**Background**

Owners of private pools want the floor, the walls and the waterline cleaned without a hose or a mains cable in the water. We need a cordless, tracked pool cleaning robot that one person can put in, lift out and empty. We plan 20,000 a year. The maker is a plastics moulder that assembles by hand with screwdrivers and small presses; no mould may have more than four slides.

**Goals**

- Clean pools 0.5 to 2.5 m deep with up to 150 m² of floor and wall, passing over that area at least twice in a run.
- Climb vertical walls and clean the waterline.
- Run for 2 hours on a charge at an average of 60 W, and recharge within 3 hours.
- Hold at least 3 litres and 1 kg of wet debris, and keep back grains of 0.2 mm.
- Let the user empty the filter without tools, and choose whole pool, floor or walls on the robot itself.
- Sink upright, and shed its water while it is lifted out.

**Constraints**

- Size at most 530 mm long, 440 mm wide and 270 mm high; dry mass at most 9.5 kg.
- Electrical parts sealed to IP68 at 2.5 m.
- Battery of 25.2 V nominal; the charger supplied gives 29.4 V at 2.5 A.
- The carrying point takes a 150 N pull, which is also the most that the robot may weigh as it leaves the water.
- Any cover that the user opens takes a 20 N push at its free edge.
- With the filter out, a 12 mm test finger put into its place can't reach a driven part.
- Use in chlorinated and salt water, with sand, and storage in the sun.

**Design reasoning**

## What the pool asks

- **Pressure:** 2.5 m of water is 24.5 kPa.
- **Energy:** 60 W for 2 h is 120 Wh. Fourteen 18650 cells, seven in series, give 131 Wh.
- **Lifting:** 8.3 kg of robot and 1 kg of debris weigh 91 N. The 150 N limit leaves 59 N, or 6 litres of water still aboard.
- **Wall:** something must press the tracks on, and the robot must weigh little under water.

## Main choices

| Question | Chosen | Rejected, and why |
|---|---|---|
| Hull | Flooded body round one dry box | Sealed hull: the tub alone encloses about 13 litres (0.29 x 0.36 x 0.14 m, less the brush's room), so it needs some 13 kg to sink. The limit is 9.5 kg. |
| Dry space | One box for three motors, battery and board | A housing for each motor: more gaskets, and a sealed cable joint at both ends of every motor lead. |
| Pump | Axial, blowing up | Radial: a 72 mm wheel at 2,700 rpm has a tip speed of 10 m/s and suits metres of head. We need 0.3 m. |
| Brush drive | Geared from the front wheels | Its own motor: a fourth sealed shaft. |
| Track tension | Fixed axles, track moulded 1% short | Sliding tensioner: more moving parts in sand on each side. |

## Holding on to a vertical wall

The pump is laid out for 15 m³/h (4.2 litres/s). The grille's open area is about 3,200 mm², so the jet leaves at 1.3 m/s and presses with 4.2 x 1.3 = 5.5 N. Two foam floats of 0.29 litre each, high in the body, and two small steel weights low in the front half keep it upright. I estimate 2.7 N of weight under water. The tracks then need a friction coefficient of 2.7 / 5.5 = 0.49 on the wall.

The robot climbs until the floats break the surface. Their front ends lie 53 mm behind the brush's axis, so the brush reaches the waterline first.

A 4 mm slot in the deck's collar, at the body's highest place, lets the air out. Two drain flaps in the floor and two in the nose open as the robot is lifted; suction shuts them in use.

The handle leaves 35 mm for the fingers. A gap of 22 mm would pinch a large hand, whose fingers are some 23 mm thick, and a wet one might drop the robot. The bar's rear face stands steep and ends 5 mm inside the rear treads, so it clears the floor at the foot of a wall. A trial with large, wet hands is still due.

## Tracks and brush from two motors

Each track has a 24 V gear motor of 1.3 N m at 70 rpm; unequal speeds steer. A 12-tooth pinion drives a 30-tooth gear on the front wheel, which turns at 28 rpm. Sixty track teeth at 7.55 mm make 0.453 m a turn, so it runs at 12.7 m/min.

An idler takes the brush back to 70 rpm, in the wheel's direction. Each brush half follows its own track.

| Axis | Needs | Has |
|---|---|---|
| Front wheel, under water | about 1 N m, mostly for the brush (0.3 x 2.5) | 2.8 N m rated, 5.4 at the current limit |
| Front wheel, dry ground | 81 N / 2 x 0.8 = 32 N of grip; x 0.072 m = 2.3 N m, and 0.75 for the brush | the same, so above the rating for short spells only |
| Pump | 0.12 N m for the blades, 0.02 for the seals | 0.15 N m |

At 5.4 N m the pinion's teeth carry 5.4 / 0.030 = 180 N, or about 31 MPa at the root (12 mm wide, module 2, form factor 0.245). That force acts 66 mm from the motor's face. An 8 mm shaft alone would see about 240 MPa there, so an acetal quill, pressed on the box's seal boss and ending in the side frame, carries the pinion's sleeve.

The track's band is 40 x 3 mm. At 1% stretch and a modulus of 25 MPa it pulls 30 N. A drive force of 60 N would slacken one run. On the ground grip gives out first; in a jam, at 75 N, the track may skip. TPU relaxes, and at half its pull a run would slacken at 30 N, before grip gives out; what it keeps must be tested to set the moulded length. Wheels turn on open plastic ball bearings that the water flushes.

## Keeping 2.5 m of water out

Pressure pushes the box cover down with 0.209 x 0.133 m x 24.5 kPa = 680 N, onto its gasket. Twenty screws, at most 46 mm apart, squeeze the 3 mm cord to 2.3. Each of the three shafts runs in two pressure-rated lip seals. The pump motor stands in a tower of the cover, and conductive resin takes its heat to the wetted wall.

## Dirt in, filter out

The belly slot of 137 x 19 mm draws at about 1.5 m/s with the pump at full speed, as some of the flow bypasses it. A flap keeps the dirt in the basket, whose 180 micrometre meshes are lined with nonwoven. Within the liner, less the inlet's chimney, it holds about 3.3 litres.

The basket's inlet fits over the tub's with a gap of 0.4 mm, which alone would let 0.2 mm grains past the mesh. A lip of 0.5 mm TPE, welded under the basket and cut 0.6 mm too small all round, closes it.

The lid swings 94 degrees on two goose-neck arms, which reach round the deck's edge. A push of 20 N at 224 mm makes 4.5 N m; at a corner one arm takes nearly all of it, or 67 MPa in its 10 x 4 mm section. Two springs of 316, as 304 may pit in salt water, hold the latch; lifting its lip takes about 8 N at first and 11 at the end.

## Pieces and how they are made

At 20,000 a year nearly everything is injection moulded, with draft and even walls, mostly of 2 to 3 mm.

| Pieces | Material | Process and what it asks |
|---|---|---|
| Shell, deck, lid, side covers, handle trim, slider | ASA, for the sun | injection moulded |
| Tub, duct, battery clamp | ABS | injection moulded; two slides for the tub's side bosses |
| Motor box and cover | PC-ABS | injection moulded; slides form the box's seal bosses |
| Handle, hinge arms, pinions, idlers, charge cap | PBT-GF30 | injection moulded; the cap is tapped afterwards |
| Side frames, impeller | PP-GF30 | injection moulded |
| Wheels, quills, brush gears and cores, latch, shaft support | acetal | injection moulded |
| Visor, light cover | PC | injection moulded, then welded |
| Tracks, hub caps, tether; brush skins | TPU; TPE | injection moulded; four slides for the skins |
| Basket and its cover | PP | basket moulded onto its meshes |
| Box gasket; floats | EPDM; foam | shut moulds |
| Flaps, cap seal; inlet seal; duct seal, pad, baffles | silicone; TPE; foam | die-cut; the inlet seal is then welded to the basket |
| Guide shaft, weights; latch springs | 316 stainless | sawn, then turned or drilled; coiled |
| Main and light boards | FR4 | reflow soldered |

Bought: motors, battery, seals, bearings, connectors, charging socket, four-place switch, leak probe, meshes, liner and fasteners.

## Leads, assembly and service

Motor and battery leads stay in the box. Only the socket, the switch and the light board have wet leads, each with a sealed M8 connector on the box cover. Their loops let the top be held 150 mm above its seat while they are coupled.

1. Build and leak-test the motor block, then add floats, duct and impeller.
2. Set it in the tub and press on the quills from the sides.
3. Build the top aside, put in the basket, couple the leads and screw the top on from below.
4. Add brush halves, side frames, gears, wheels, tracks and side covers.
5. Screw the block down last, where quills and side frames have put it.

The block can be changed unopened, once the top is off, both sides are stripped and the quills are out. Changing a brush half means stripping that side.

## Check against the brief

| Target | Verdict |
|---|---|
| 150 m² twice | To be tested: 12.7 m/min x 0.271 m x 120 min = 413 m², 2.7 times without overlap |
| Walls and waterline | To be tested; slimy tiles may not give a friction of 0.49 |
| 2 h at 60 W | Missed on walls alone: the pump takes 2.2 A, or 55 W, the wheels 2 x 1 N m x 2.9 rad/s = 6 W and about as much in losses, and the board some 3 W, so that a charge lasts 131 / 70 = 1.9 h; two hours need 140 Wh, so cells of 2.8 Ah in place of 2.6. Whole pool to be tested: on the floor the firmware, not part of this design, must slow the pump from 2,700 to 2,300 rpm, or 0.85 of its speed, where it takes 55 x 0.85 x (0.12 x 0.85² + 0.02) / 0.14 = 36 W, and the robot 51 W. With 45% of the time on walls that makes 0.45 x 70 + 0.55 x 51 = 60 W, and 131 / 60 = 2.2 h. What the floor's smaller flow of 12.8 m³/h still picks up is to be tested |
| Recharge in 3 h | To be tested: 5.2 Ah / 2.5 A = 2.1 h, plus the taper |
| 3 litres, 1 kg | Volume met, 3.3 litres; basket hooks to be tested at 1 kg |
| 0.2 mm grains | To be tested: the mesh has 0.18 mm, and with the basket pushed 0.4 mm to one side the inlet's lip still overlaps by 0.6 - 0.4 = 0.2 mm. The lip may make the basket harder to seat |
| Emptying without tools; modes | Met: finger latch and lift-out basket; off and three modes |
| Sinks upright, drains, at most 150 N | Sinking missed with 0.4 litre of air aboard; the rest to be tested |
| Size | Met: 473 x 395 x 240 mm, of 530 x 440 x 270 |
| Mass | Met: 8.3 kg, of 9.5 |
| IP68 at 2.5 m | To be tested, with the flat cover's sag |
| 25.2 V battery, given charger | Met: 7 x 3.6 = 25.2 V, 7 x 4.2 = 29.4 V, and 3 A contacts for 2.5 A. The charge diode's drop keeps the pack short of full, which shortens the run times above; a MOSFET switched as an ideal diode must replace it |
| 150 N pull | To be tested: 38 N of shear on each of four screws as it hangs, but an upward pull, 105 mm behind the front ones, levers 150 x 105 / 25 / 2 = 315 N onto each rear one |
| 20 N on the open lid | To be tested; 67 MPa in one arm |
| Test finger | Met: the pump guard's gaps are under 7 mm. The finger passes the 19 mm belly slot, but is 80 mm long, and the tracks lie 86 mm away |
| Chlorine, salt, sand, sun | Not shown: chlorine attacks acetal, which needs a soak test before release; sun attacks the acetal latch and the ABS tub, which need UV-stabilised grades |
| Hand assembly, four slides | Open: welding, potting and soldering take more than screwdrivers and presses, so the maker must be asked; mould plans must show that none needs over four slides |

Weak spots I accept, save where I ask for a change:

- The pump motor has only 7% of torque in hand, on estimated loads. I don't accept this yet: they must be measured, and a stronger motor fitted if they are higher.
- Lapped seams let an estimated 8% of the flow bypass the inlet.
- Set in level, the robot may keep 0.4 litre of air, which lifts 3.9 N against its 2.7 N of weight; the jet must take it down. To sink by itself it needs a vent over each air pocket; where the pockets lie, how wide each vent must be and what suction that costs have still to be worked out. Little air may stay: sea water, 2.5% denser, lifts its 8 litres by 2 N more, so that even 0.07 litre (0.7 / 9.81) floats it, and the estimated 2.7 N must be checked on a scale under water.
- The glass-filled idler may wear its pin; unless a run in sand clears it, the pin needs a steel sleeve.

## Trapped air

The model that follows doesn't have the vents yet. They hold up the release.

design.py (build123d, millimetres) builds the pieces and their assembly, and ends with product, the parts list, where each made piece names the folder of its shop programs. Its other words: bodies: what moves as one, the first standing still; joins: how the copies of a body hold; joints: a tree, each at 0 in the pose drawn; stops: copies that meet at the end of a range; couples: gears, screws, belts and cables; rolls: how it runs on the floor; springs: their two ends; cables: drawn only; order: each copy with the way it comes from, and how far; show: about six seconds of the product at work; along: threaded on before the wire is fixed; slings: cloth or cord fast to two bodies; limbs: a latch, tab or flap that bends as part of its piece; yearly: how many are made in a year; spec: the ratings, loads, sizes and flows of such a product; drives: what moves each axis; tools: tool points with their payload. Part 1 of 4:

FILE: design.py
"""Cordless, tracked pool cleaner. The nose points to -y, the front axle lies at y = 0, and +x is its left side."""
from functools import cache
from math import acos, asin, atan2, cos, degrees, hypot, pi, radians, sin, sqrt, tan

from build123d import *


# ---------------------------------------------------------------- mouldings and their screws
WALL, THICK_WALL = 2.5, 3
DRAFT = 0.6
SEAM = 0.4
SIDES = (1, -1)
UP, DOWN, LEFT, RIGHT, AHEAD, ASTERN = (0, 0, 1), (0, 0, -1), (1, 0, 0), (-1, 0, 0), (0, -1, 0), (0, 1, 0)
CUT, KEEP = Mode.SUBTRACT, Mode.INTERSECT
BOSS, PILOT, CLEAR, PILOT_DEPTH = 7.6, 2.8, 3.9, 12.5  # for 3.5 mm thread-forming screws
SMALL_BOSS, SMALL_PILOT, SMALL_CLEAR, SMALL_DEPTH = 6.4, 2.3, 3.3, 9  # for 2.9 mm ones

# ---------------------------------------------------------------- tracks and wheels
FRONT_Z, REAR_Z, WHEELBASE = 76, 52, 331
TRACK_X, TRACK_WIDTH, BAND, TREAD, TREADS = 155, 40, 3, 2.5, 69
LUG_HEIGHT, LUG_WIDTH, HORN_HEIGHT, HORN_X = 2.3, 29, 4.6, (185.5, 189.3)  # the horns run between wheel and side cover
STRETCH, KNEE = 1.9, 20  # a track is moulded 1% short, which tensions it to about 30 N; it is drawn so, this deep in its wheels
WHEEL_X, WHEEL_WIDTH, FRONT_TEETH, REAR_TEETH, TOOTH_HEIGHT = 157, 28, 60, 40, 2.7
FRONT_WEB, REAR_WEB = 20, 14  # from the wheel's inner face
BIG_BEARING, SMALL_BEARING = (20, 32, 7), (15, 24, 5)  # ISO 15 sizes 6804 and 6802: bore, outside, width
BIG_BEARING_X, FRONT_BEARING_X, REAR_BEARING_X, GEAR_BEARING_X, END_PLAY = 159, 176, 179, 153, 0.4
BEARING_GRIP = 0.08  # the acetal outer rings are this tight; shoulders and end screws trap every bearing along its axle
FRONT_STUB_X = FRONT_BEARING_X + SMALL_BEARING[2] + END_PLAY
REAR_STUB_X = REAR_BEARING_X + SMALL_BEARING[2] + END_PLAY
GUIDE_INSET = 6.2  # side frame and side cover end this far inside the tread, and guide the track by its teeth
FRAME_X, FRAME_CUP_X, FRAME_RIM_X, BRUSH_BOSS = 149, 160, 156, 38
FRAME_SCREWS = [(15, 118), (105, 36), (150, 95), (258, 36), (258, 74)]  # y, z
RAIL_X, RAIL_Y, RAIL_RIBS_Y = WHEEL_X + WHEEL_WIDTH, (78, 278), (128, 178, 228)
COVER_X, COVER_RIM_X = 197.5, 190
DISH, DISH_DEPTH, SPOKES, SPOKE_ANGLE, SPOKE_WIDTH, HUB_CAP, HUB_CUP = 122, 7, 3, 182, (12, 23), 36, 18
CREASE_Y, CREASE_Z = 200, 47

# ---------------------------------------------------------------- gears
MODULE, PRESSURE_ANGLE, BACKLASH, SHIFT = 2, 20, 0.4, 0.3
HUB_TEETH, PINION_TEETH = 30, 12
GEAR_X, GEAR_WIDTH, GEAR_ROOM = 159.5, 12, 14
HUB_CENTRES, IDLER_CENTRES = MODULE * (HUB_TEETH + PINION_TEETH) / 2, 25.1
IDLER_PIN, IDLER_NECK, IDLER_STEP = 14, 8, 8.5
QUILL, QUILL_NOSE, QUILL_X, QUILL_PLAY = 28, 20, (108, 145, 159), 0.25  # its mouth, its shoulder and its end; the pinion's play in it

# ---------------------------------------------------------------- brush
BRUSH_Y, BRUSH_Z, BRUSH_R = -41, 48, 48.5  # the soft fins sweep 0.5 past the tread
BRUSH_GAP, CORE_LENGTH, CORE_R, RING_R, SKIN_R = 3, 67, 29, 33.5, 31.5
FINS, FIN, FIN_TABS, SLIT, FIN_OVER = 20, 1.6, 6, 1.4, 2
KEYS, KEY_WIDTH, KEY_HEIGHT, CORE_SPOKES = 4, 3, 1.2, 6
SHAFT, SHAFT_LENGTH, SHAFT_BORE = 7.94, 335, 8.2  # 5/16 inch bright bar, which lies within 8 h11
CLIP_X, CLIP_GROOVE, CLIP = 165, (7.6, 0.9), 0.8  # DIN 471
HEXAGON, HEXAGON_LENGTH = 12, 12
SUPPORT_SCREWS_Y, SUPPORT_Z = (-31, -15), (104, 116)

# ---------------------------------------------------------------- body; a row is z, half width, front y, rear y, front and rear corner radius
FLOOR_Z, TUB_TOP, HOOD_R = 14, 157, 53
TUB = [(FLOOR_Z, 141, -22, 313, 14, 28), (TUB_TOP, 147.5, -61, 324, 30, 35)]
SHELL = [(154, 159, -68, 332, 47, 53), (189, 145.5, -47, 329, 52, 45), (232, 131.5, -22, 323, 60, 43)]
BODY_BOWS = (900, 4000, 1500, 140)  # radii of the front, the sides and the rear in plan, and the y of the widest place
FLAT_BOWS = (3000, 20000, 3000, 150)
SHELL_WALL, SHOULDER, SKIRT_R = 2.8, 4, 1.2
CROWN_Z, CROWN_Y, CROWN_ACROSS, CROWN_ALONG = 229, 100, 900, 2000  # the top: its summit and its two radii
TOP, TOP_BOWS = (130, -21, 316, 52, 45), (900, 1300, 1500, 135)  # outline of deck and lid together
LEDGE, LAP, RIM_PLAY = WALL + 0.15, 6, 0.05
OPENING = [(195, 117.6, 2, 299, 36, 30), (235, 118.4, 1, 300, 37, 31)]
COLUMNS, COLUMN_TOP, WELL = [(124.5, 66), (125.5, 135), (122, 228)], 165, 12.5  # x, y
DECK_SCREWS, DECK_FOOT_Z = [(34, -8), (119, 40), (119, 110)], 206.5
INLET_Y, INLET, SPRUE_Y, SPRUE_STUB, INLET_TOP = 197, (137, 19), 150, 1, 32
FLOOR_DRAIN, NOSE_DRAIN = (66, 258, FLOOR_Z), (50, -19, 105)  # the nose drains empty it as it hangs from its handle
DRAIN_FLAP, DRAIN_SLOT, DRAIN_SLOTS_Y, FLAP, FLAP_SQUEEZE = (70, 34), (56, 4.5), (-2.5, 4.5, 11.5), 1.5, 0.3
DRAIN_SCREWS, DRAIN_FLAP_R, DRAIN_HOLE, FLAP_HOLE = [(-22, -11.5), (22, -11.5)], 4, 3.6, 3  # from the flap's middle
WEIGHT, WEIGHT_X, WEIGHT_Y, WEIGHT_PITCH, WEIGHT_HOLE = (19.05, 32, 12.7), 120, 39, 16, 8.5

ISLAND = [(220, 90, -6, 148, 47, 26), (231, 80, 18, 132, 34, 20), (237, 72, 41, 121, 18, 14)]
ISLAND_BOWS, ISLAND_SEAM = (900, 3000, 900, 80), (87.8, 1, 200, 43, 10)
GRILLE_Y, GRILLE_HALF, SLATS, SLAT_PITCH, SLAT, SLAT_TOP = (48, 114), 68.5, 11, 12.3, 8, 239.5
SPLIT_Y, NOTCH, LID_GAP = 122.5, (85, 139, 20), 1  # the seam between deck and lid, and its bay round the grille
PLATEAU, PLATEAU_BOWS, PLATEAU_RISE = [(214, 113, 40, 302, 40, 55), (236, 58, 60, 247, 12, 14)], (2000, 900, 1200, 100), 3
SLIDER_Y, SLIDER_TOP, SLIDER, SLIDER_TRAVEL, MODES = 23, 233.3, (26, 10), 30, 4
SLIDER_PANEL, SLIDER_PANEL_Y, SLIDER_PANEL_DEPTH = 70, (7, 32), 0.5
WINGS = (16, 1.5)  # they run under the deck
SWITCH, SWITCH_SCREW_X, SWITCH_Z, SWITCH_STEM, STEM_HEIGHT = (62, 20, 11), 36, 225.5, 4, 5.5
HINGE_X, HINGE_Y, HINGE_Z, HINGE_PIN, ARM, ARM_R, ARM_SWEEP = 100, 92, 213.5, (4, 14), 4, (35, 45), 87
HINGE_HALF, HINGE_CLIP = 5.5, (3.2, 7, 0.6)  # from the arm to the pin's head and to its clip, DIN 6799
ARM_SCREWS_Y, ARM_FOOT_Z, LID_RIBS_Y = (142, 160), 209, (137, 280)
LID_OPEN = 94
LATCH_HALF, LATCH_Y, LATCH_R, LATCH_LIP = 42, 289, 18, 8.5
LATCH_PIVOT, LATCH_PIN, LATCH_TRAVEL, LATCH_FLOOR_Z, LATCH_STOP_Y = (310, 212), (3, 8), 10, 202.8, 293
LATCH_BEARING_X, PIN_GRIP = 44.4, 0.08
CATCH_Y, CATCH_Z, CATCH_HALF, CATCH_SLOT, HOOK_HALF, BARB = 309, 198, 56, 6.2, 7, 1.7
SPRING_X, SPRING_Y, SPRING, SPRING_TOP = 20, 298, 7, 215

HANDLE_Z, HANDLE_Y, HANDLE_ENDS, HANDLE_R = 179, (250, 249), (380, 377, 372), 62  # its lower edge; its seam below and above; its rear y at the shell's rows
HANDLE = [(z, half, y0, y1, front, HANDLE_R) for (z, half, y0, _, front, _), y1 in zip(SHELL, HANDLE_ENDS)]
TOWER, TOWER_BOWS = [(170, 123.3, 200, 327, 10, 42), (232, 122.1, 201, 325.5, 9, 41)], (3000, 20000, 1500, 263)
GRIP, GRIP_BOWS, TRIM_Y, TRIM, TRIM_FLANGE_Z = (123, 200, 362, 10, 50), (3000, 20000, 1200, 263), 301, 2, 188
HANDLE_SCREWS, HANDLE_FOOT_Z = [(128.2, 265), (128, 290)], 190
TRIM_SCREWS = [(-66, 366.7), (0, 368.5), (66, 366.7)]

VISOR, VISOR_Z, VISOR_TOP, VISOR_Y, TAIL_Z, TAIL_Y, VISOR_CORNER_X = 2.1, 189, (219, 213.5), 64, 203, 100, 114
SENSOR_X, SENSOR_Z, SENSOR_EYE = 57, 204.5, 9
BAR_HALF, BAR_HEIGHT, BAR_DEPTH = 78, 3.5, 0.4  # the sunk strip along the visor's upper edge
EMITTER_X, BAFFLE_X, BAFFLE, BAFFLE_REACH = 38.5, 49, 3, (17.2, 6.6)
VISOR_TAB, VISOR_TAB_Z = (107, 6), 203
LIGHT_BOARD, LIGHT_Y, LIGHT_Z, LIGHT_BACK_Y, LIGHT_PEG_X = (126, 17, 1.6), -21.6, 204.5, -18, 44
LIGHT_BOARD_R, LIGHT_BOARD_HOLE, LEAD, POTTING = 1.5, 2.2, 3.5, (7, 4)
PORT_X, PORT_Y, PORT_Z, PORT_MOUND = 159, 92, 173.5, 32
PORT_HOLE, PORT_FLAT, PORT_NECK, SWIVEL = 16.4, 7.2, (19, 1.7), 3
CAP, CAP_LENGTH, CAP_GRIP, TETHER = 27, 9, 5, (8, 1.5)
CAP_THREAD, CAP_PITCH, CAP_THREAD_DEPTH, CAP_BORE, CAP_DEPTH, CAP_SEAL = 20, 1, 5.8, 19, 7.5, 4  # M20 x 1
CAP_SEAL_D, CAP_SQUEEZE = 20.1, 0.8

# ---------------------------------------------------------------- motor block
BOX_HALF, BOX_Y, BOX_Z, BOX_R, FLANGE, FLANGE_THICK = 104, (17.5, 150), (28, 115), 7, 12, 4
BOX_FEET, BOX_RIBS_X, BOX_RIB = [(70, 34), (92, 106)], (-60, -30, 0, 30, 60), 8
FLANGE_SCREWS = [*((x, y) for x in (20, 60, 100) for y in (10.5, 157)), (110, 19), *((111, y) for y in (65, 103.5, 142))]
GASKET, GROOVE = 3, (3.8, 2.3)
DRIVE_MOTOR, DRIVE_FACE_X, MOTOR_SHAFT, MOTOR_FLAT, MOTOR_SHAFT_LENGTH, FLAT_LENGTH = (37, 72), 99, 8, 7, 35, 14
MOTOR_PCD, MOTOR_PILOT, MOTOR_WALL, SCREW_SHOULDER = 31, (12, 3), 5, 4
SEAL, SEAL_BOSS = (8, 18, 7), 23  # the seals have the sizes of DIN 3760
SEAL_BOSS_Z = (3, MOTOR_WALL + 2 * SEAL[2] + 0.6)  # from the motor's face
PUMP_Y, PUMP_MOTOR, PUMP_FACE_Z, PUMP_TOWER = 83, (42, 55), 162, 52
# 15 m3/h and a jet of 5.5 N at 2700 rpm; the blades take 0.12 N m and the seals 0.02
IMPELLER, IMPELLER_HUB, BLADES, BLADE, BLADE_EDGE, BLADE_SWEEP, BLADE_RISE = 72, 26, 3, 2, 0.6, 48, 6
IMPELLER_Z = PUMP_FACE_Z + MOTOR_SHAFT_LENGTH - FLAT_LENGTH
DUCT, DUCT_Z, DUCT_PLATE, DUCT_LEGS, DUCT_FOOT_Z = 74, (177, 215.5), (156, 94), [(50, -25), (50, 25)], 150
GUARD_RINGS, GUARD_SPOKES, GUARD_BAR, GUARD_HEIGHT = (13.5, 21.5, 29.5), 4, 1.5, 5  # no gap is over 7 wide
COLLAR, COLLAR_R, DUCT_SEAL, DUCT_SEAL_WIDTH, DUCT_GAP = (147, 85), 14, 6, 7, 4
VENT = 4  # a slot in the collar, at the body's highest place, lets its air out through the grille
OUTLETS, OUTLET_THREAD = {"Switch": (4, (-84, 136)), "Light": (6, (51, 136)), "Charger": (3, (84, 136))}, 8  # M8 connectors to IEC 61076-2-104: ways and place
FLOAT, FLOAT_AT, FLOAT_Z, FLOAT_PITCH, FLOAT_POST = (38, 100, 84), (77, 62), 123, 56, (8, 36)  # they trim it level, to about 2.7 N under water
CELL, CELLS, BATTERY, BATTERY_Y, PAD, PAD_SIZE, PAD_R = 18.6, 7, (137, 69, 38), 106, 2, (120, 60), 4
PROTECTION, BATTERY_RIB, BATTERY_RIBS_X = 6, 3, (-54, -18, 18, 54)  # the room for the pack's own board; the ribs keep the pack out of a leak
PROBE_AT, PROBE_BOSS, PROBE_PINS_Y = (92, 126), 8, 12
BOARD, BOARD_R, BOARD_HOLE, BOARD_Z, BOARD_SCREWS, CLAMP_Z = (170, 74, 1.6), 3, 4, 82, [(78, -30), (78, 30)], 74
# keyed headers of the main board, each with its plug in it: ways, pitch, depth, height, and its middle on the board
PLUGS = {"Motor plug": (8, 2.5, 5.8, 10, [(55, -31), (-55, -31), (0, 31)]), "Battery plug": (3, 3.96, 8.5, 16, [(-71, 18)]), "Charge plug": (2, 2.5, 5.8, 10, [(38, 31)]),
         "Switch plug": (4, 2.5, 5.8, 10, [(-26, -12)]), "Light plug": (6, 2.5, 5.8, 10, [(26, -12)]), "Probe plug": (3, 2.5, 5.8, 10, [(76, -6)])}

# ---------------------------------------------------------------- basket
BASKET, BASKET_Y, BASKET_Z, BASKET_R, BASKET_WALL, BASKET_DRAFT, BASKET_RIM = (216, 123), 230.5, (24, 186), 19, 2.2, 1.5, 4
PANE_PITCH, PANE, PANES_Z, MESH, MESH_LAP, MESH_R = 40, 35, [(34, 93), (98, 157)], 0.3, 4, 3
CHIMNEY_Z, INLET_SCREWS_X, INLET_FLAP, INLET_FLAP_R, INLET_FLAP_EDGE = 58, (-50, 0, 50), (149, 36), 8, 4.2
INLET_SEAL, INLET_SEAL_OVER, INLET_SEAL_R = 0.5, (13, 4.75), (11.5, 7.3)  # its thickness; how much its outside and its opening, as fitted, exceed the inlet; their corners
SNAP_Z, SNAP, TAB, TAB_TOP, GUIDE_X, GUIDE_Y = 170, (16, 2.2, 1.2), 30, 18, 60, 250  # the barb's width, the tab's thickness, the barb's reach; the tab's width and height
GUIDE = [(0, 0.1, 13, 2.8), (25, 0.9, 12.6, 2.3), (45, 9.5, 12.3, 1.9)]  # height over the floor, inner and outer edge from the basket's foot, thickness
SKIRT = 5  # under the basket's cover; it holds the liner down
FINE_FILTER, FINE_FILTER_TOP, BOW, BOW_WALL = 1.5, BASKET_Z[1] - SKIRT, (88, 16, 27), 4.4
COVER_PANES_X, COVER_PANES_Y, COVER_RIBS, COVER_RIB = [(3, 38), (46, 96)], (11, 46), (210, 102), 11

# ---------------------------------------------------------------- places worked out from the sizes
BRUSH_CENTRES, BRUSH_ANGLE = hypot(BRUSH_Y, BRUSH_Z - FRONT_Z), degrees(atan2(BRUSH_Z - FRONT_Z, BRUSH_Y))
IDLER_ANGLE = BRUSH_ANGLE + degrees(acos((HUB_CENTRES**2 + BRUSH_CENTRES**2 - IDLER_CENTRES**2) / (2 * HUB_CENTRES * BRUSH_CENTRES)))
FRONT, REAR, BRUSH, PINION = (0, FRONT_Z), (WHEELBASE, REAR_Z), (BRUSH_Y, BRUSH_Z), (HUB_CENTRES, FRONT_Z)
IDLER = (HUB_CENTRES * cos(radians(IDLER_ANGLE)), FRONT_Z + HUB_CENTRES * sin(radians(IDLER_ANGLE)))
TRACK_SLOPE = 2 * degrees(atan2(FRONT_Z - REAR_Z, WHEELBASE))
BRUSH_END_X = BRUSH_GAP / 2 + 2 * CORE_LENGTH
BOX_LID_Z, BOX_FLOOR_Z = BOX_Z[1] + THICK_WALL, BOX_Z[0] + THICK_WALL
BATTERY_Z = BOX_FLOOR_Z + BATTERY_RIB
DRAINS = [Location((side * x, y, z), (0, 0, turn)) for (x, y, z), turn in ((FLOOR_DRAIN, 0), (NOSE_DRAIN, 180)) for side in SIDES]
INLET_SCREW_Y = INLET_Y - INLET[1] / 2 - 7


# ================================================================ features that many pieces share
def both(places):
    """The places, and their twins on the other side."""
    return [(side * x, *rest) for side in SIDES for x, *rest in places]


def polar(r, angle):
    return r * cos(radians(angle)), r * sin(radians(angle))


def lean(height, angle=DRAFT):
    return abs(height) * tan(radians(angle))


def peg(places, way, d, length, draft=DRAFT, mode=Mode.ADD):
    """Round bosses, or cored holes with mode=CUT: d across at each place, and narrowing along way."""
    with Locations(*[Plane(place, z_dir=way) for place in places]):
        if draft:
            Cone(d / 2, d / 2 - length * tan(radians(draft)), length, align=(Align.CENTER, Align.CENTER, Align.MIN), mode=mode)
        else:
            Cylinder(d / 2, length, align=(Align.CENTER, Align.CENTER, Align.MIN), mode=mode)


def pilots(places, way, d=PILOT, depth=PILOT_DEPTH):
    """Cored holes for thread-forming screws, with a lead-in."""
    with BuildPart() as hole:
        turned([(0, 0), (d / 2 + 0.45, 0), (d / 2 + 0.05, 0.4), (d / 2 + 0.05 - lean(depth), depth), (0, depth)])
    with Locations(*[Plane(place, z_dir=way) for place in places]):
        add(hole.part, mode=CUT)


def slab(x, y, z, r=0, draft=0, way="z"):
    """A block over three spans, with corners of radius r; it narrows from the first end of its span along way to the second."""
    (u, v, w), plane = {"z": ((x, y, z), Plane.XY), "x": ((y, z, x), Plane.YZ), "y": ((z, x, y), Plane.ZX)}[way]
    with BuildPart() as part:
        for level, inset in zip(w, (0, lean(w[1] - w[0], draft))):
            with BuildSketch(plane.offset(level)), Locations((sum(u) / 2, sum(v) / 2)):
                size = abs(u[1] - u[0]) - 2 * inset, abs(v[1] - v[0]) - 2 * inset
                RectangleRounded(*size, max(r - inset, 0.3)) if r else Rectangle(*size)
        loft(ruled=True)
    return part.part


def span(middle, size):
    return middle - size / 2, middle + size / 2


def turned(profile, mode=Mode.ADD):
    """Revolves the points (r, z) about Z."""
    with BuildSketch(Plane.XZ) as section:
        Polygon(*profile, align=None)
    revolve(section.sketch, Axis.Z, mode=mode)


def across(profile, x0, x1):
    """The points (y, z), extruded from x0 to x1."""
    with BuildPart() as part:
        with BuildSketch(Plane.YZ.offset(x0)):
            Polygon(*profile, align=None)
        extrude(amount=x1 - x0, dir=LEFT)
    return part.part


def plan(row, bows, inset=0):
    """The body's outline at one height: a bowed front, sides and rear, joined by four corner radii."""
    z, half, y0, y1, front_r, rear_r = row
    front_bow, side_bow, rear_bow, widest = bows
    side = Vector(half - side_bow, widest)
    points = []
    for y, r, bow, way in ((y0, front_r, front_bow, 1), (y1, rear_r, rear_bow, -1)):
        end = Vector(0, y + way * bow)
        line, a, b = side - end, bow - r, side_bow - r
        along, unit = (a * a - b * b + line.length**2) / (2 * line.length), line.normalized()
        corner = end + unit * along + Vector(-unit.Y, unit.X) * way * sqrt(a * a - along * along)
        ways = [(corner - end).normalized(), (corner - side).normalized()]
        arc = [corner + w * (r - inset) for w in (ways[0], (ways[0] + ways[1]).normalized(), ways[1])]
        points += [Vector(0, y + way * inset), *arc][::way]
    points.insert(4, side + ((points[3] + points[4]) / 2 - side).normalized() * (side_bow - inset))
    ring = points[1:] + [Vector(-p.X, p.Y) for p in points[-2:0:-1]] + points[:2]
    with BuildSketch(Plane.XY.offset(z)) as outline:
        with BuildLine():
            for k in range(0, 16, 2):
                ThreePointArc(*ring[k:k + 3])
        make_face()
    return outline.sketch


def hull(rows, bows=BODY_BOWS, inset=0, drop=0):
    """A solid lofted through the outlines of its rows."""
    with BuildPart() as part:
        loft([plan((z - drop, *rest), bows, inset) for z, *rest in rows], ruled=len(rows) == 2)
    return part.part


def prism(outline, bows, inset=0, z=(195, 250)):
    with BuildPart() as part:
        extrude(plan((z[0], *outline), bows, inset), amount=z[1] - z[0], dir=UP)
    return part.part


def crown_z(x, y):
    return CROWN_Z - x * x / (2 * CROWN_ACROSS) - (y - CROWN_Y) ** 2 / (2 * CROWN_ALONG)


@cache
def crown(depth=0):
    """All that lies deeper than depth under the doubly curved top."""
    half, reach = 210, 320
    bulge = lambda k, size, radius: (1 if k == 0 else -1) * size**2 / (2 * radius)
    top = Face.make_bezier_surface([[(i * half, CROWN_Y + j * reach, CROWN_Z - depth + bulge(i, half, CROWN_ACROSS) + bulge(j, reach, CROWN_ALONG)) for j in (-1, 0, 1)] for i in (-1, 0, 1)])
    return Solid.extrude(top, (0, 0, depth - 150))


def above(solid, depth):
    """What stands of a solid above that depth under the top."""
    return solid - crown(depth)


def below(solid, depth):
    return solid & crown(depth)


# ================================================================ tub
def hood(grow=0):
    """The room in which the brush turns."""
    r = HOOD_R + grow
    with BuildPart() as part:
        with BuildSketch(Plane.YZ):
            with BuildLine():
                arc = CenterArc(BRUSH, r, 3, 87)
                Polyline(arc @ 1, (-100, BRUSH_Z + r), (-100, -20), ((arc @ 0).X + lean((arc @ 0).Y + 20, 3), -20), arc @ 0)
            make_face()
        extrude(amount=200, both=True)
    return part.part


def tub_body(inset=0):
    (z, *floor), top = TUB
    with BuildPart() as part:
        add(hull([(z + inset, *floor), top], BODY_BOWS, inset))
        fillet(part.faces().sort_by(Axis.Z)[0].edges(), 8 - inset)
        add(hood(inset), mode=CUT)
    return part.part


def tub_x(y, z):
    """Where the tub's side wall stands."""
    (z0, x0, *_), (z1, x1, *_) = TUB
    return x0 + (x1 - x0) * (z - z0) / (z1 - z0) - (y - BODY_BOWS[3]) ** 2 / (2 * BODY_BOWS[1])


def wells(grow=0, mode=CUT):
    """The six wells up which the screws of the shell go."""
    peg([(x, y, FLOOR_Z - 1) for x, y in both(COLUMNS)], UP, WELL + 2 * grow, COLUMN_TOP - THICK_WALL - FLOOR_Z + 1 + grow * THICK_WALL / WALL, 0.7, mode)


def support_pocket(grow=0):
    return slab(span(0, BOSS + 1.6 + 2 * grow), (SUPPORT_SCREWS_Y[0] - 5 - grow, SUPPORT_SCREWS_Y[1] + 5 + grow), (85, SUPPORT_Z[1] + grow), 3 + grow, DRAFT)


def drain_pockets(grow=0):
    """The two pockets in the roof of the hood, in which the nose flaps hang clear of the brush."""
    x, y, z = NOSE_DRAIN
    return [slab(span(side * x, DRAIN_FLAP[0] + 2.6 + 2 * grow), span(y, DRAIN_FLAP[1] + 2.6 + 2 * grow), (75, z + grow), DRAIN_FLAP_R + 1.3 + grow, DRAFT) for side in SIDES]


def inlet_mouth(grow=0, top=INLET_TOP):
    return slab(span(0, INLET[0] + 2 * grow), span(INLET_Y, INLET[1] + 2 * grow), (FLOOR_Z - 1, top), 5 + grow, 1)


def tub_room(wall=THICK_WALL):
    """The inside of the tub, which ends wall short of its outside."""
    with BuildPart() as part:
        add(tub_body(wall))
        wells(wall * WALL / THICK_WALL)
        add([support_pocket(wall), *drain_pockets(wall), inlet_mouth(wall * WALL / THICK_WALL)], mode=CUT)
    return part.part


def drain_screws():
    return [tuple((drain * Pos(*at)).position) for drain in DRAINS for at in DRAIN_SCREWS]


def basket_guide(reach):
    """A fin with a ramp that centres the basket before its inlet reaches the tub's; X points away from the basket."""
    foot = reach - lean(BASKET_Z[1] - BASKET_Z[0], BASKET_DRAFT)
    with BuildPart() as fin:
        for z, inner, outer, thick in GUIDE:
            with BuildSketch(Plane.XY.offset(FLOOR_Z + THICK_WALL + z)), Locations((foot + inner, 0)):
                Rectangle(outer - inner, thick, align=(Align.MIN, Align.CENTER))
        loft(ruled=True)
    return fin.part


def make_tub():
    floor = FLOOR_Z + THICK_WALL
    weight_posts = [(x, WEIGHT_Y + dy, floor) for x, dy in both([(WEIGHT_X, -WEIGHT_PITCH / 2), (WEIGHT_X, WEIGHT_PITCH / 2)])]
    with BuildPart() as tub:
        add(tub_body())
        # a rim with a conical edge, on which the shell seats all round
        with BuildPart():
            add([hull(SHELL, inset=SHELL_WALL + RIM_PLAY), port_mound(THICK_WALL + RIM_PLAY)])
            add(slab((-200, 200), (-100, 400), (TUB_TOP - WALL, TUB_TOP)), mode=KEEP)
        # sunk panel over the brush
        add(slab((-126, 126), (-80, -10), (80, 147), 16, 2, "y") - hull(TUB, BODY_BOWS, 0.8), mode=CUT)
        # bosses for the side frames
        for side in SIDES:
            peg([(side * 135, y, z) for y, z in FRAME_SCREWS], (side, 0, 0), BOSS + 0.8, FRAME_CUP_X - 135)
        add(tub_room(), mode=CUT)
        # columns for the shell
        peg([(x, y, TUB_TOP - 1) for x, y in both(COLUMNS)], UP, WELL + 2 * WALL - 2 * lean(TUB_TOP - FLOOR_Z, 0.7), COLUMN_TOP - TUB_TOP + 1, 0.7)
        wells()
        peg([(x, y, COLUMN_TOP) for x, y in both(COLUMNS)], DOWN, CLEAR, 5, 0, CUT)
        for side in SIDES:
            for y, z in FRAME_SCREWS:
                pilots([(side * FRAME_CUP_X, y, z)], (-side, 0, 0), depth=FRAME_CUP_X - tub_x(y, z) + 0.8)
            peg([(side * 150, *PINION)], (-side, 0, 0), QUILL + 0.6, 15, 0, CUT)
        # seat of the shaft support, inlet and the screws of the motor block
        add([support_pocket(), *drain_pockets(), inlet_mouth(top=60)], mode=CUT)
        chamfer(tub.faces().filter_by(Plane.XY).sort_by_distance((0, INLET_Y, INLET_TOP))[0].outer_wire().edges(), 1.6)
        peg([(0, y, SUPPORT_Z[1]) for y in SUPPORT_SCREWS_Y], UP, CLEAR, THICK_WALL, 0, CUT)
        peg([(x, y, FLOOR_Z) for x, y in both(BOX_FEET)], UP, CLEAR + 0.6, THICK_WALL, 0, CUT)
        # drains, with the bosses for their flaps
        with Locations(*DRAINS):
            add([slab(span(0, DRAIN_SLOT[0]), span(y, DRAIN_SLOT[1]), (0, THICK_WALL), 1.5) for y in DRAIN_SLOTS_Y], mode=CUT)
        peg([(x, y, z + THICK_WALL) for x, y, z in drain_screws()], UP, BOSS, BASKET_Z[0] - 0.4 - floor)
        pilots(drain_screws(), UP, depth=8.2)
        # the stub of the sprue
        peg([(0, SPRUE_Y, FLOOR_Z)], DOWN, 6.2, SPRUE_STUB, 2)
        # rails and guides for the basket, and floor ribs
        with Locations(*[Location((x, BASKET_Y, 0), (0, 0, turn)) for x in (-GUIDE_X, GUIDE_X) for turn in (90, 270)]):
            add(basket_guide(BASKET[1] / 2))
        with Locations((0, GUIDE_Y)), PolarLocations(0, 2):
            add(basket_guide(BASKET[0] / 2))
        add([slab(span(x, 2), (BASKET_Y - 52, BASKET_Y + 52), (floor, BASKET_Z[0]), 0, 1) for x in (-97, 97)])
        add(slab(span(0, 2), (INLET_Y + 20, BASKET_Y + 58), (floor, BASKET_Z[0]), 0, 1))
        add([slab(span(x, 2), (BOX_Y[0] + 8, INLET_Y - 20), (floor, BASKET_Z[0] - 1), 0, 1) for x in (-45, 45)])
        # posts for the trim weights
        peg(weight_posts, UP, WEIGHT_HOLE - 0.4, WEIGHT[2] - 0.2)
        pilots([(x, y, z + WEIGHT[2] - 0.2) for x, y, z in weight_posts], DOWN, depth=WEIGHT[2] + 0.2)
    return tub.part


# ================================================================ shell, visor and handle
def capped(rows):
    """The outside of shell or handle: leaning walls under the crown, with a round shoulder."""
    with BuildPart() as part:
        add(below(hull(rows), 0))
        fillet(part.faces().sort_by(Axis.Z)[-1].edges(), SHOULDER)
    return part.part


def handle_zone(grow=0):
    """Where the handle takes the place of the shell."""
    low, high = HANDLE_Y
    return across([(low - grow, HANDLE_Z - grow), (420, HANDLE_Z - grow), (420, 240), (high - 2 - grow, 240)], -180, 180)


def visor_zone(grow=0):
    """The band that the visor covers: arched over the nose, with a tail on each side."""
    middle, edge = (z + grow for z in VISOR_TOP)
    with BuildPart() as part:
        with BuildSketch(Plane.YZ) as side:
            Polygon((-80, VISOR_Z - grow - lean(40)), (VISOR_Y + grow, VISOR_Z - grow + lean(VISOR_Y + 40)), (VISOR_Y + 2 + grow, TAIL_Z - grow), (TAIL_Y + grow, TAIL_Z - grow + lean(TAIL_Y - VISOR_Y)), (TAIL_Y + grow, 230), (-80, 230), align=None)
            fillet(side.vertices().sort_by(Axis.Y)[1], 8 + grow)
        extrude(amount=170, both=True)
        with BuildSketch(Plane.XZ):
            with BuildLine():
                ThreePointArc((-VISOR_CORNER_X + 4, edge), (0, middle), (VISOR_CORNER_X - 4, edge))
                Polyline((VISOR_CORNER_X - 4, edge), (180, edge), (180, 240), (-180, 240), (-180, edge), (-VISOR_CORNER_X + 4, edge))
            make_face()
        extrude(amount=120, dir=(0, 1, -lean(1)), both=True, mode=CUT)
    return part.part


def port_mound(inset=0):
    """The mound that carries the charging socket; it runs out into the shell's lower edge."""
    with BuildPart() as part:
        for x, r in ((PORT_X - inset, PORT_MOUND / 2 - inset), (PORT_X - 24, PORT_MOUND / 2 + 7 - inset * 1.3)):
            with BuildSketch(Plane.YZ.offset(x)):
                with BuildLine():
                    arc = CenterArc((PORT_Y, PORT_Z), r, 2, 176)
                    Polyline(arc @ 1, (PORT_Y - r - 0.6, SHELL[0][0]), (PORT_Y + r + 0.6, SHELL[0][0]), arc @ 0)
                make_face()
        loft(ruled=True)
    return part.part


def port_hole(length):
    """The socket's hole; its flat keeps the socket from turning with the cap."""
    with BuildPart() as hole:
        with BuildSketch(Plane.YZ.offset(PORT_X - THICK_WALL - 1)), Locations((PORT_Y, PORT_Z)):
            Circle(PORT_HOLE / 2)
            with Locations((0, PORT_FLAT + 2)):
                Rectangle(PORT_HOLE, 4, mode=CUT)
        extrude(amount=length)
    return hole.part


def latch_pocket(grow=0):
    """The bay under the latch's tray, and the notch in which a finger gets under its lip."""
    levels = (235, CATCH_Z + WALL - grow)
    return [slab(span(0, 2 * (CATCH_HALF + grow) + 1), (290, TOP[2] + SEAM + grow), levels, 0, 1), slab(span(0, 2 * (LATCH_HALF + 1.2 + grow)), (290, 340), levels, 0, 1)]


def shell_room(give=0):
    """The inside of the shell; give moves it into the wall."""
    backing = across([(-90, VISOR_Z - 2.5 + give), (TAIL_Y + 2 - give, VISOR_Z - 2.5 + give), (TAIL_Y + 4 - give, 240), (-90, 240)], -180, 180)
    with BuildPart() as room:
        add(below(hull(SHELL, inset=SHELL_WALL - give), LEDGE + 2.2 - give))
        add(backing - hull(SHELL, inset=VISOR + 2.3 - give), mode=CUT)
        add(port_mound(THICK_WALL - give))
        add(handle_zone(WALL - give) - hull(TOWER, TOWER_BOWS, WALL - give), mode=CUT)
        add(latch_pocket(WALL - give), mode=CUT)
        peg([(x, y, HANDLE_Z - 6) for x, y in both(HANDLE_SCREWS)], UP, 7.6 + 2 * give, HANDLE_FOOT_Z - WALL - HANDLE_Z + 6 + give)
    return room.part


def visor_windows():
    chamber = slab(span(0, LIGHT_BOARD[0] + 7.4), (-60, -17), span(LIGHT_Z, LIGHT_BOARD[1] + 7.4), 3, DRAFT, "y")
    return [chamber, *[slab(span(x, 10), (-40, 1), (VISOR_TAB_Z - 3.6, VISOR_TAB_Z + 0.8), 0.8, DRAFT, "y") for x, _ in both([VISOR_TAB])]]


def make_shell():
    top = 226
    with BuildPart() as shell:
        add(capped(SHELL))
        fillet(shell.faces().sort_by(Axis.Z)[0].edges(), SKIRT_R)
        add(handle_zone() - hull(TOWER, TOWER_BOWS), mode=CUT)
        peg([(x, y, HANDLE_Z - 1) for x, y in both(HANDLE_SCREWS)], UP, 11.8, HANDLE_FOOT_Z - HANDLE_Z + 1)
        add(visor_zone(0.25) - hull(SHELL, inset=VISOR + 0.2), mode=CUT)
        add(port_mound())
        add(shell_room(), mode=CUT)
        add(hull(OPENING, FLAT_BOWS), mode=CUT)
        # bosses for tub, deck and visor
        for x, y in both(COLUMNS):
            root = crown_z(x, y) - LEDGE - 0.8
            peg([(x, y, root)], DOWN, BOSS + 1, root - COLUMN_TOP, 0.55)
        peg([(x, y, top) for x, y in both(DECK_SCREWS)], DOWN, SMALL_BOSS + 5.4, top - DECK_FOOT_Z + WALL)
        peg([(x, y, top) for x, y in both([VISOR_TAB])], DOWN, SMALL_BOSS + 0.4, top - VISOR_TAB_Z)
        # ledge for deck and lid
        add(above(prism(TOP, TOP_BOWS, -SEAM) + slab((-123.5, 123.5), (HANDLE_Y[0] + 2, 290), (195, 250)), LEDGE), mode=CUT)
        pilots([(x, y, COLUMN_TOP) for x, y in both(COLUMNS)], UP, depth=14)
        peg([(x, y, top) for x, y in both(COLUMNS)], DOWN, 5.2, top - COLUMN_TOP - 13, 0.55, CUT)
        peg([(x, y, top) for x, y in both(DECK_SCREWS)], DOWN, SMALL_BOSS + 1.2, top - DECK_FOOT_Z, mode=CUT)
        peg([(x, y, DECK_FOOT_Z) for x, y in both(DECK_SCREWS)], DOWN, SMALL_CLEAR, WALL, 0, CUT)
        pilots([(x, y, VISOR_TAB_Z) for x, y in both([VISOR_TAB])], UP, SMALL_PILOT, 11)
        peg([(x, y, HANDLE_FOOT_Z) for x, y in both(HANDLE_SCREWS)], DOWN, CLEAR, WALL + 1, 0, CUT)
        # pocket and catch for the latch
        add(latch_pocket(), mode=CUT)
        add(slab(span(0, 2 * HOOK_HALF + 1.4), (CATCH_Y, CATCH_Y + CATCH_SLOT), (CATCH_Z - 1, CATCH_Z + 4), 0.5), mode=CUT)
        # windows for the light chamber and the visor's tabs, and the socket's hole
        add([*visor_windows(), port_hole(6)], mode=CUT)
    return shell.part


def light_chamber(grow, y):
    return slab(span(0, LIGHT_BOARD[0] + 2 * grow), y, span(LIGHT_Z, LIGHT_BOARD[1] + 2 * grow), 1 + grow, DRAFT, "y")


def make_visor():
    with BuildPart() as visor:
        # chamber for the light board, and two tabs
        add(light_chamber(2.8, (-50, LIGHT_BACK_Y)) - slab(span(0, LIGHT_BOARD[0] + 1), (LIGHT_BACK_Y, -55), span(LIGHT_Z, LIGHT_BOARD[1] + 1), 1.2, DRAFT, "y"))
        add([slab(span(x, 8.6), (y - 36, y + 4.5), span(VISOR_TAB_Z - 1.3, 2.6 + 2 * lean(36)), 0, DRAFT, "y") for x, y in both([VISOR_TAB])])
        peg([(side * LIGHT_PEG_X, -45, LIGHT_Z) for side in SIDES], ASTERN, 4.4, 45 + LIGHT_Y - LIGHT_BOARD[2])
        peg([(side * LIGHT_PEG_X, LIGHT_Y - LIGHT_BOARD[2], LIGHT_Z) for side in SIDES], ASTERN, 2.1, LIGHT_BOARD[2] + 1, 0)
        add(hull(SHELL, inset=1), mode=KEEP)
        add(hull(SHELL) - hull(SHELL, inset=VISOR))
        add(visor_zone(), mode=KEEP)
        peg([(x, y, VISOR_TAB_Z + 0.5) for x, y in both([VISOR_TAB])], DOWN, SMALL_CLEAR, 4, 0, CUT)
        # the eyes of the two wall sensors
        with BuildPart(mode=CUT):
            peg([(side * SENSOR_X, -60, SENSOR_Z) for side in SIDES], ASTERN, SENSOR_EYE, 40)
            add(hull(SHELL, inset=0.6), mode=CUT)
        # the strip of the light bar, and the crease at each of its ends
        with BuildPart(mode=CUT):
            add(slab(span(0, 2 * BAR_HALF), (-60, 0), (VISOR_Z + 10, 230)) - visor_zone().moved(Pos(0, 0, -BAR_HEIGHT)))
            add([slab(span(side * BAR_HALF, 0.8), (-60, 0), (VISOR_Z - 2, 230)) for side in SIDES])
            add(hull(SHELL, inset=BAR_DEPTH), mode=CUT)
    return visor.part


def baffle_outline():
    low, high = span(0, LIGHT_BOARD[1] + 1)
    return [(0, low), (BAFFLE_REACH[0], low), (BAFFLE_REACH[1], high), (0, high)]


def make_sensor_baffle():
    """Black foam across the light chamber; it screens a wall sensor's receiver from its emitter."""
    with BuildPart() as baffle:
        with BuildSketch():
            Polygon(*baffle_outline(), align=None)
        extrude(amount=BAFFLE)
    return baffle.part


def make_light_cover():
    """Welded over the light chamber; its cable is potted in the collar."""
    with BuildPart() as cover:
        add(slab(span(0, LIGHT_BOARD[0] + 5), span(0, LIGHT_BOARD[1] + 5), (0, 1.8), 3))
        add(slab(span(0, LIGHT_BOARD[0] + 0.7), span(0, LIGHT_BOARD[1] + 0.7), (0, LIGHT_Y - LIGHT_BACK_Y), 1.2, 1) - slab(span(0, LIGHT_BOARD[0] - 2.3), span(0, LIGHT_BOARD[1] - 2.3), (-5, 0), 0.6, 1))
        peg([(0, 0, 1.8)], UP, POTTING[0] + 3.4, POTTING[1])
        peg([(0, 0, 1.8 + POTTING[1])], DOWN, *POTTING, mode=CUT)
        peg([(0, 0, 0)], UP, LEAD + 0.2, 1.8, 0, CUT)
    return cover.part


def grip_zone(grow=0):
    """The opening for the hand, behind the shell."""
    return prism(GRIP, GRIP_BOWS, -grow, (170, 240)) - slab((-150, 150), (180, TRIM_Y - SEAM), (160, 250))


def make_handle():
    with BuildPart() as handle:
        add(capped(HANDLE))
        add(handle_zone(-0.2), mode=KEEP)
        add(below(hull(HANDLE, inset=SHELL_WALL), WALL), mode=CUT)
        add([hull(TOWER, TOWER_BOWS, -SEAM), grip_zone(TRIM + 0.2)], mode=CUT)
        add(prism(TOP, TOP_BOWS, -SEAM), mode=CUT)
        # a rib behind the grip, and bosses for the shell and the trim
        with BuildPart():
            for grow, swell, mode in ((TRIM + 2, 0.25, Mode.ADD), (TRIM + 0.65, -0.25, CUT)):
                loft([plan((z, *GRIP), GRIP_BOWS, -grow - k * swell) for k, z in enumerate((TRIM_FLANGE_Z, 212))], ruled=True, mode=mode)
            add(slab((-100, 100), (330, 380), (230, 180), 0, 2), mode=KEEP)
            peg([(x, y, 222) for x, y in both(HANDLE_SCREWS)], DOWN, BOSS - 0.2, 222 - HANDLE_FOOT_Z)
            peg([(x, y, 222) for x, y in TRIM_SCREWS], DOWN, SMALL_BOSS + 0.4, 222 - TRIM_FLANGE_Z)
            add(crown(1.5), mode=KEEP)
        pilots([(x, y, HANDLE_FOOT_Z) for x, y in both(HANDLE_SCREWS)], UP, depth=17.5)
        pilots([(x, y, TRIM_FLANGE_Z) for x, y in TRIM_SCREWS], UP, SMALL_PILOT, 18)
    return handle.part


def make_handle_trim():
    """Closes the inside of the hollow handle."""
    levels = ((HANDLE_Z + 1, 0.1), (TRIM_FLANGE_Z - 1, 0.3), (222, -0.05))
    with BuildPart() as trim:
        loft([plan((z, *GRIP), GRIP_BOWS, -TRIM - swell) for z, swell in levels], ruled=True)
        extrude(plan((TRIM_FLANGE_Z, *HANDLE[1][1:]), BODY_BOWS, SHELL_WALL + 0.9), amount=2.2, dir=DOWN)
        loft([plan((z, *GRIP), GRIP_BOWS, swell) for z, swell in levels], ruled=True, mode=CUT)
        add(across([(TRIM_Y + 0.3, 170), (TRIM_Y, TRIM_FLANGE_Z - 1), (TRIM_Y + 0.8, 240), (400, 240), (400, 170)], -150, 150), mode=KEEP)
        add(crown(), mode=KEEP)
        peg([(x, y, TRIM_FLANGE_Z) for x, y in TRIM_SCREWS], DOWN, SMALL_CLEAR, 3, 0, CUT)
    return trim.part


# ================================================================ deck, lid and latch
def deck_zone(grow=0):
    """The front part of the top, with its bay round the grille."""
    half, y, r = NOTCH
    with BuildPart() as part:
        add(slab((-150, 150), (-60, SPLIT_Y + grow), (190, 250)))
        add(slab(span(0, 2 * (half + grow)), (60, y + grow), (190, 250), r + grow))
    return part.part


def deck_body(depth=0):
    """All that lies deeper than depth under the deck and its raised island."""
    with BuildPart() as part:
        add(crown(depth))
        add(hull(ISLAND, ISLAND_BOWS, depth / 4, depth))
    return part.part


def slider_window(width, z):
    return slab(span(0, SLIDER[0] + SLIDER_TRAVEL + 2), span(SLIDER_Y, width), z, 3, DRAFT)


def seam_band(start, end):
    """A strip along the seam between deck and lid, as far as the shell's opening reaches."""
    return (deck_zone(end) - deck_zone(start)) & slab(span(0, 2 * OPENING[0][1] - 1), (100, 200), (190, 250))


def make_deck():
    front, rear = GRILLE_Y
    with BuildPart() as deck:
        add(prism(TOP, TOP_BOWS))
        add(deck_zone(), mode=KEEP)
        add(deck_body(), mode=KEEP)
        add(deck_body(WALL), mode=CUT)
        # a ledge that laps under the lid's front edge, with a notch for each arm
        with BuildPart():
            add([below(seam_band(-WALL, 0), WALL / 2), below(seam_band(-WALL, LAP), LEDGE)])
            add([crown(LEDGE + 2), *[slab(span(side * HINGE_X, ARM + 1), (100, 200), (190, 250)) for side in SIDES]], mode=CUT)
        # under it: a collar round the outlet with its air vent, bosses, the switch's seat and the hinge ribs
        with BuildPart():
            add(slab(span(0, COLLAR[0] + 2), span(PUMP_Y, COLLAR[1] + 2), (240, DUCT_Z[1] + DUCT_GAP), COLLAR_R + 1, DRAFT))
            add(slab(span(0, COLLAR[0] - 2), span(PUMP_Y, COLLAR[1] - 2), (DUCT_Z[1], 240), COLLAR_R - 1, DRAFT), mode=CUT)
            add(slab(span(0, VENT), (PUMP_Y - COLLAR[1] / 2 - WALL, PUMP_Y), (DUCT_Z[1], 240), 0, DRAFT), mode=CUT)
            add(slab(span(0, SWITCH[0]), span(SLIDER_Y, SWITCH[1] + 1), (240, SWITCH_Z), 4, DRAFT))
            peg([(x, y, 232) for x, y in both(DECK_SCREWS)], DOWN, SMALL_BOSS + 0.4, 232 - DECK_FOOT_Z)
            peg([(side * SWITCH_SCREW_X, SLIDER_Y, 236) for side in SIDES], DOWN, SMALL_BOSS + 0.4, 236 - SWITCH_Z + 5)
            add([slab(span(side * HINGE_X + dx, 3.2), (HINGE_Y - 5.5, SPLIT_Y - 1), (230, HINGE_Z - 5), 0, DRAFT) for side in SIDES for dx in (-ARM / 2 - 1.9, ARM / 2 + 1.9)])
            add(deck_body(WALL / 2), mode=KEEP)
        pilots([(x, y, DECK_FOOT_Z) for x, y in both(DECK_SCREWS)], UP, SMALL_PILOT, 11)
        pilots([(side * SWITCH_SCREW_X, SLIDER_Y, SWITCH_Z - 5) for side in SIDES], UP, SMALL_PILOT, 8.2)
        for side in SIDES:
            peg([(side * (HINGE_X - 9), HINGE_Y, HINGE_Z)], (side, 0, 0), HINGE_PIN[0] + 0.2, 18, 0, CUT)
        # the seam round the island, and the grille
        add(above(prism(ISLAND_SEAM, ISLAND_BOWS) - prism(ISLAND_SEAM, ISLAND_BOWS, 1.1), 0.6), mode=CUT)
        add(slab(span(0, 2 * GRILLE_HALF), GRILLE_Y, (ISLAND[-1][0] - WALL - 1, 245), 8), mode=CUT)
        with BuildPart():
            for z, width, past in ((SLAT_TOP - 4.2, SLAT, 4), (SLAT_TOP - 3.2, SLAT, 4), (SLAT_TOP - 1, SLAT - 1.6, 2.6), (SLAT_TOP, SLAT - 4.4, 1)):
                with BuildSketch(Plane.XY.offset(z)), Locations((0, (front + rear) / 2)):
                    SlotOverall(rear - front + 2 * past, width, rotation=90)
            slat = loft(ruled=True, mode=Mode.PRIVATE)
            with GridLocations(SLAT_PITCH, 0, SLATS, 1):
                add(slat)
        # the slider's sunk panel, its window, the rebate for its wings and the ticks of its four places
        add(slab(span(0, SLIDER_PANEL), SLIDER_PANEL_Y, (222, 240), 5) - deck_body(SLIDER_PANEL_DEPTH), mode=CUT)
        add([slider_window(SLIDER[1] + 1.4, (240, SWITCH_Z)), slider_window(WINGS[0] + 0.6, (SWITCH_Z, SWITCH_Z + WINGS[1] + 0.4))], mode=CUT)
        with BuildPart(mode=CUT):
            add([slab(span(SLIDER_TRAVEL * (k / (MODES - 1) - 0.5), 1.4), (SLIDER_Y - 13, SLIDER_Y - 9), (224, 236)) for k in range(MODES)])
            add(deck_body(SLIDER_PANEL_DEPTH + 0.4), mode=CUT)
    return deck.part


def make_slider():
    """The knob on the switch's stem; its wings are shut in between deck and switch."""
    height = SLIDER_TOP - SWITCH_Z - 0.2
    with BuildPart() as knob:
        add(slab(span(0, SLIDER[0]), span(0, WINGS[0]), (0, WINGS[1]), 2.6))
        add(slab(span(0, SLIDER[0]), span(0, SLIDER[1]), (0, height), 2.6, 1))
        add(slab(span(0, 3), span(0, SLIDER[1] - 2), (height, height + 2.4), 1, 8))
        add(slab(span(0, SWITCH_STEM - 0.05), span(0, SWITCH_STEM - 0.05), (0, STEM_HEIGHT + 0.2)), mode=CUT)
        add([slab((side * 3.6, side * (SLIDER[0] / 2 - 1.8)), span(0, SLIDER[1] - 3.6), (0, height - 1.8), 1, 1) for side in SIDES], mode=CUT)
    return knob.part


def lid_body(depth=0):
    """All that lies deeper than depth under the lid and its raised middle."""
    with BuildPart() as part:
        add(crown(depth))
        add(below(hull(PLATEAU, PLATEAU_BOWS, depth / 5, depth), depth - PLATEAU_RISE))
    return part.part

def latch_tray(grow=0):
    """The room for the latch, which swings a little forward as it sinks."""
    return slab(span(0, 2 * (LATCH_HALF + 0.7 + grow)), (LATCH_Y - 1.4 - grow, 360), (226, LATCH_FLOOR_Z - grow), LATCH_R + 0.7 + grow, 1)


def make_lid():
    stop = Vector(0, LATCH_STOP_Y - LATCH_PIVOT[0], crown_z(0, LATCH_STOP_Y) - WALL - LATCH_PIVOT[1]).rotate(Axis.X, LATCH_TRAVEL) + (0, *LATCH_PIVOT)
    arm_screws = [(side * HINGE_X, y, ARM_FOOT_Z) for side in SIDES for y in ARM_SCREWS_Y]
    with BuildPart() as lid:
        add(prism(TOP, TOP_BOWS))
        add(deck_zone(LID_GAP), mode=CUT)
        add(lid_body(), mode=KEEP)
        add(lid_body(WALL), mode=CUT)
        # under it: bosses for the arms, ribs, of which the cross one keeps the basket down, and the latch's tray
        with BuildPart():
            peg([(x, y, 232) for x, y, _ in arm_screws], DOWN, BOSS, 232 - ARM_FOOT_Z)
            add([slab(span(x, 1.8), (150, 276), (236, 214), 0, DRAFT) for x in (-56, 56)])
            add([slab(span(side * HINGE_X + dx, 1.8), LID_RIBS_Y, (230, ARM_FOOT_Z + 0.4), 0, DRAFT) for side in SIDES for dx in (-3.6, 3.6)])
            add(slab((-56, 56), span(BASKET_Y, 2), (236, BASKET_Z[1] + BOW[2] + 0.5), 0, DRAFT))
            add(latch_tray(2) - slab((-60, 60), (314.5, 380), (195, 240), 0, 1))
            add([slab(span(side * (LATCH_BEARING_X + 0.8), 2.6), span(LATCH_PIVOT[0], 8), (226, LATCH_PIVOT[1] - 4), 0, DRAFT) for side in SIDES])
            add(above(seam_band(LID_GAP, LID_GAP + WALL), WALL))  # a lip that brings the raised middle down onto the deck's ledge
            add(lid_body(WALL / 2), mode=KEEP)
        pilots(arm_screws, UP, depth=9.8)
        add(latch_tray(), mode=CUT)
        add(slab((-4, 4), (stop.Y - 0.1, stop.Y + 2), (LATCH_FLOOR_Z, stop.Z - 0.03), 0, DRAFT))
        add(slab(span(0, 2 * HOOK_HALF + 4), (CATCH_Y, 330), (198, 209)), mode=CUT)
        peg([(side * SPRING_X, SPRING_Y, LATCH_FLOOR_Z) for side in SIDES], UP, SPRING - 2.4, 2.5, 5)
        # each bearing is a fork that is open upward beside one that is open downward
        for side in SIDES:
            for way in SIDES:
                with BuildSketch(Plane.YZ.offset(side * LATCH_BEARING_X)), Locations((LATCH_PIVOT[0], LATCH_PIVOT[1] + way * 5)):
                    SlotCenterToCenter(10, LATCH_PIN[0] + 0.2, rotation=90)
                extrude(amount=2.2, dir=(-side * way, 0, 0), mode=CUT)
    return lid.part


def make_hinge_arm():
    """A goose neck that carries the lid clear of the deck, about its pin along X."""
    inner, outer = ARM_R
    foot, depth, screws = ARM_FOOT_Z - HINGE_Z, outer - inner, [y - HINGE_Y for y in ARM_SCREWS_Y]
    with BuildPart() as arm:
        with BuildSketch(Plane.YZ):
            with BuildLine():
                a = CenterArc((0, 0), inner, -ARM_SWEEP, ARM_SWEEP - 9)
                b = CenterArc((0, 0), outer, -ARM_SWEEP, ARM_SWEEP - 9)
                Line(a @ 0, b @ 0)
                Line(a @ 1, b @ 1)
            make_face()
            with Locations(Rot(0, 0, -ARM_SWEEP) * Pos((outer - 5) / 2, -2)):
                SlotCenterToCenter(outer - 5.4, depth)
            Circle(4.6)
            with Locations((inner - 0.5, foot)):
                Rectangle(screws[1] - inner + 0.5, depth, align=(Align.MIN, Align.MAX))
            Circle(HINGE_PIN[0] / 2 + 0.12, mode=CUT)
        extrude(amount=ARM / 2, both=True)
        peg([(0, y, foot) for y in screws], DOWN, BOSS + 0.4, depth, 0)
        peg([(0, y, foot) for y in screws], DOWN, CLEAR, depth, 0, CUT)
    return arm.part


def make_latch():
    """A rocker: lifted by its lip, it swings its hook out from under the shell's catch, and then takes the lid along."""
    y, z = LATCH_PIVOT
    with BuildPart() as latch:
        add(prism(TOP, TOP_BOWS, -LATCH_LIP))
        add(slab(span(0, 2 * LATCH_HALF), (LATCH_Y, 360), (195, 240), LATCH_R), mode=KEEP)
        add(crown(), mode=KEEP)
        add(crown(WALL), mode=CUT)
        # ears, spring seat and hook
        with BuildPart():
            add([slab(span(side * (LATCH_HALF - 2.4), 4), span(y, 8), (224, z - 3.8), 0, DRAFT) for side in SIDES])
            peg([(side * SPRING_X, SPRING_Y, 224) for side in SIDES], DOWN, SPRING + 1.5, 224 - SPRING_TOP)
            peg([(side * SPRING_X, SPRING_Y, SPRING_TOP) for side in SIDES], DOWN, SPRING - 2.4, 2, 5)
            add(across([(CATCH_Y, 224), (CATCH_Y, CATCH_Z - 0.3), (CATCH_Y - BARB, CATCH_Z - 0.3), (CATCH_Y - BARB, CATCH_Z - 1.1), (CATCH_Y + 0.8, CATCH_Z - 5), (CATCH_Y + 2.4, CATCH_Z - 5), (CATCH_Y + 3, 224)], -HOOK_HALF, HOOK_HALF))
            add(crown(WALL / 2), mode=KEEP)
        peg([(side * SPRING_X, SPRING_Y, SPRING_TOP - 2) for side in SIDES], UP, 2.6, 3.6, 2, CUT)
        for side in SIDES:
            peg([(side * (LATCH_HALF - 6), y, z)], (side, 0, 0), LATCH_PIN[0] - PIN_GRIP, 7, 0, CUT)
    return latch.part


# ================================================================ charging cap
def cap_blank():
    with BuildPart() as cap:
        peg([(0, 0, 0)], UP, CAP, CAP_LENGTH, 3)
        add(slab(span(0, CAP - 2), span(0, 9), (CAP_LENGTH, CAP_LENGTH + CAP_GRIP), 2, 6))
        peg([(0, 0, 0)], UP, CAP_BORE, CAP_DEPTH, 0, CUT)
        add(slab(span(0, CAP_THREAD - 3), span(0, 5), (CAP_DEPTH, CAP_LENGTH + CAP_GRIP - 3), 1, 2), mode=CUT)
        peg([(0, 0, CAP_LENGTH + CAP_GRIP)], DOWN, SWIVEL + 0.2, 3, 0, CUT)
    return cap.part


def make_charge_cap():
    with BuildPart() as cap:
        add(cap_blank())
        peg([(0, 0, 0)], UP, CAP_THREAD, CAP_THREAD_DEPTH, 0, CUT)
    return cap.part


def make_tether():
    """An eye on the socket's neck, a loop, and a barbed stud on which the cap turns; X is the socket's axis."""
    width, thick = TETHER
    end = PORT_NECK[1] + 2 + CAP_LENGTH + CAP_GRIP
    with BuildPart() as tether:
        with BuildSketch(Plane.XZ):
            with BuildLine():
                FilletPolyline((thick / 2, -10), (thick / 2, -16), (end + 2, -23), (end + 13, -21), (end + 13, -11), (end + 4, 0), (end + 0.5, 0), radius=3)
            trace(line_width=thick)
        extrude(amount=width / 2, both=True)
        peg([(0, 0, 0)], LEFT, CAP - 2, thick, 0)
        peg([(end, 0, 0)], LEFT, width + 1, thick, 0)
        peg([(end, 0, 0)], RIGHT, SWIVEL, 3.2, 0)
        peg([(end - 3.2, 0, 0)], RIGHT, SWIVEL + 1.3, 2, 25)
        peg([(0, 0, 0)], LEFT, PORT_NECK[0] + 0.3, thick, 0, CUT)
    return tether.part
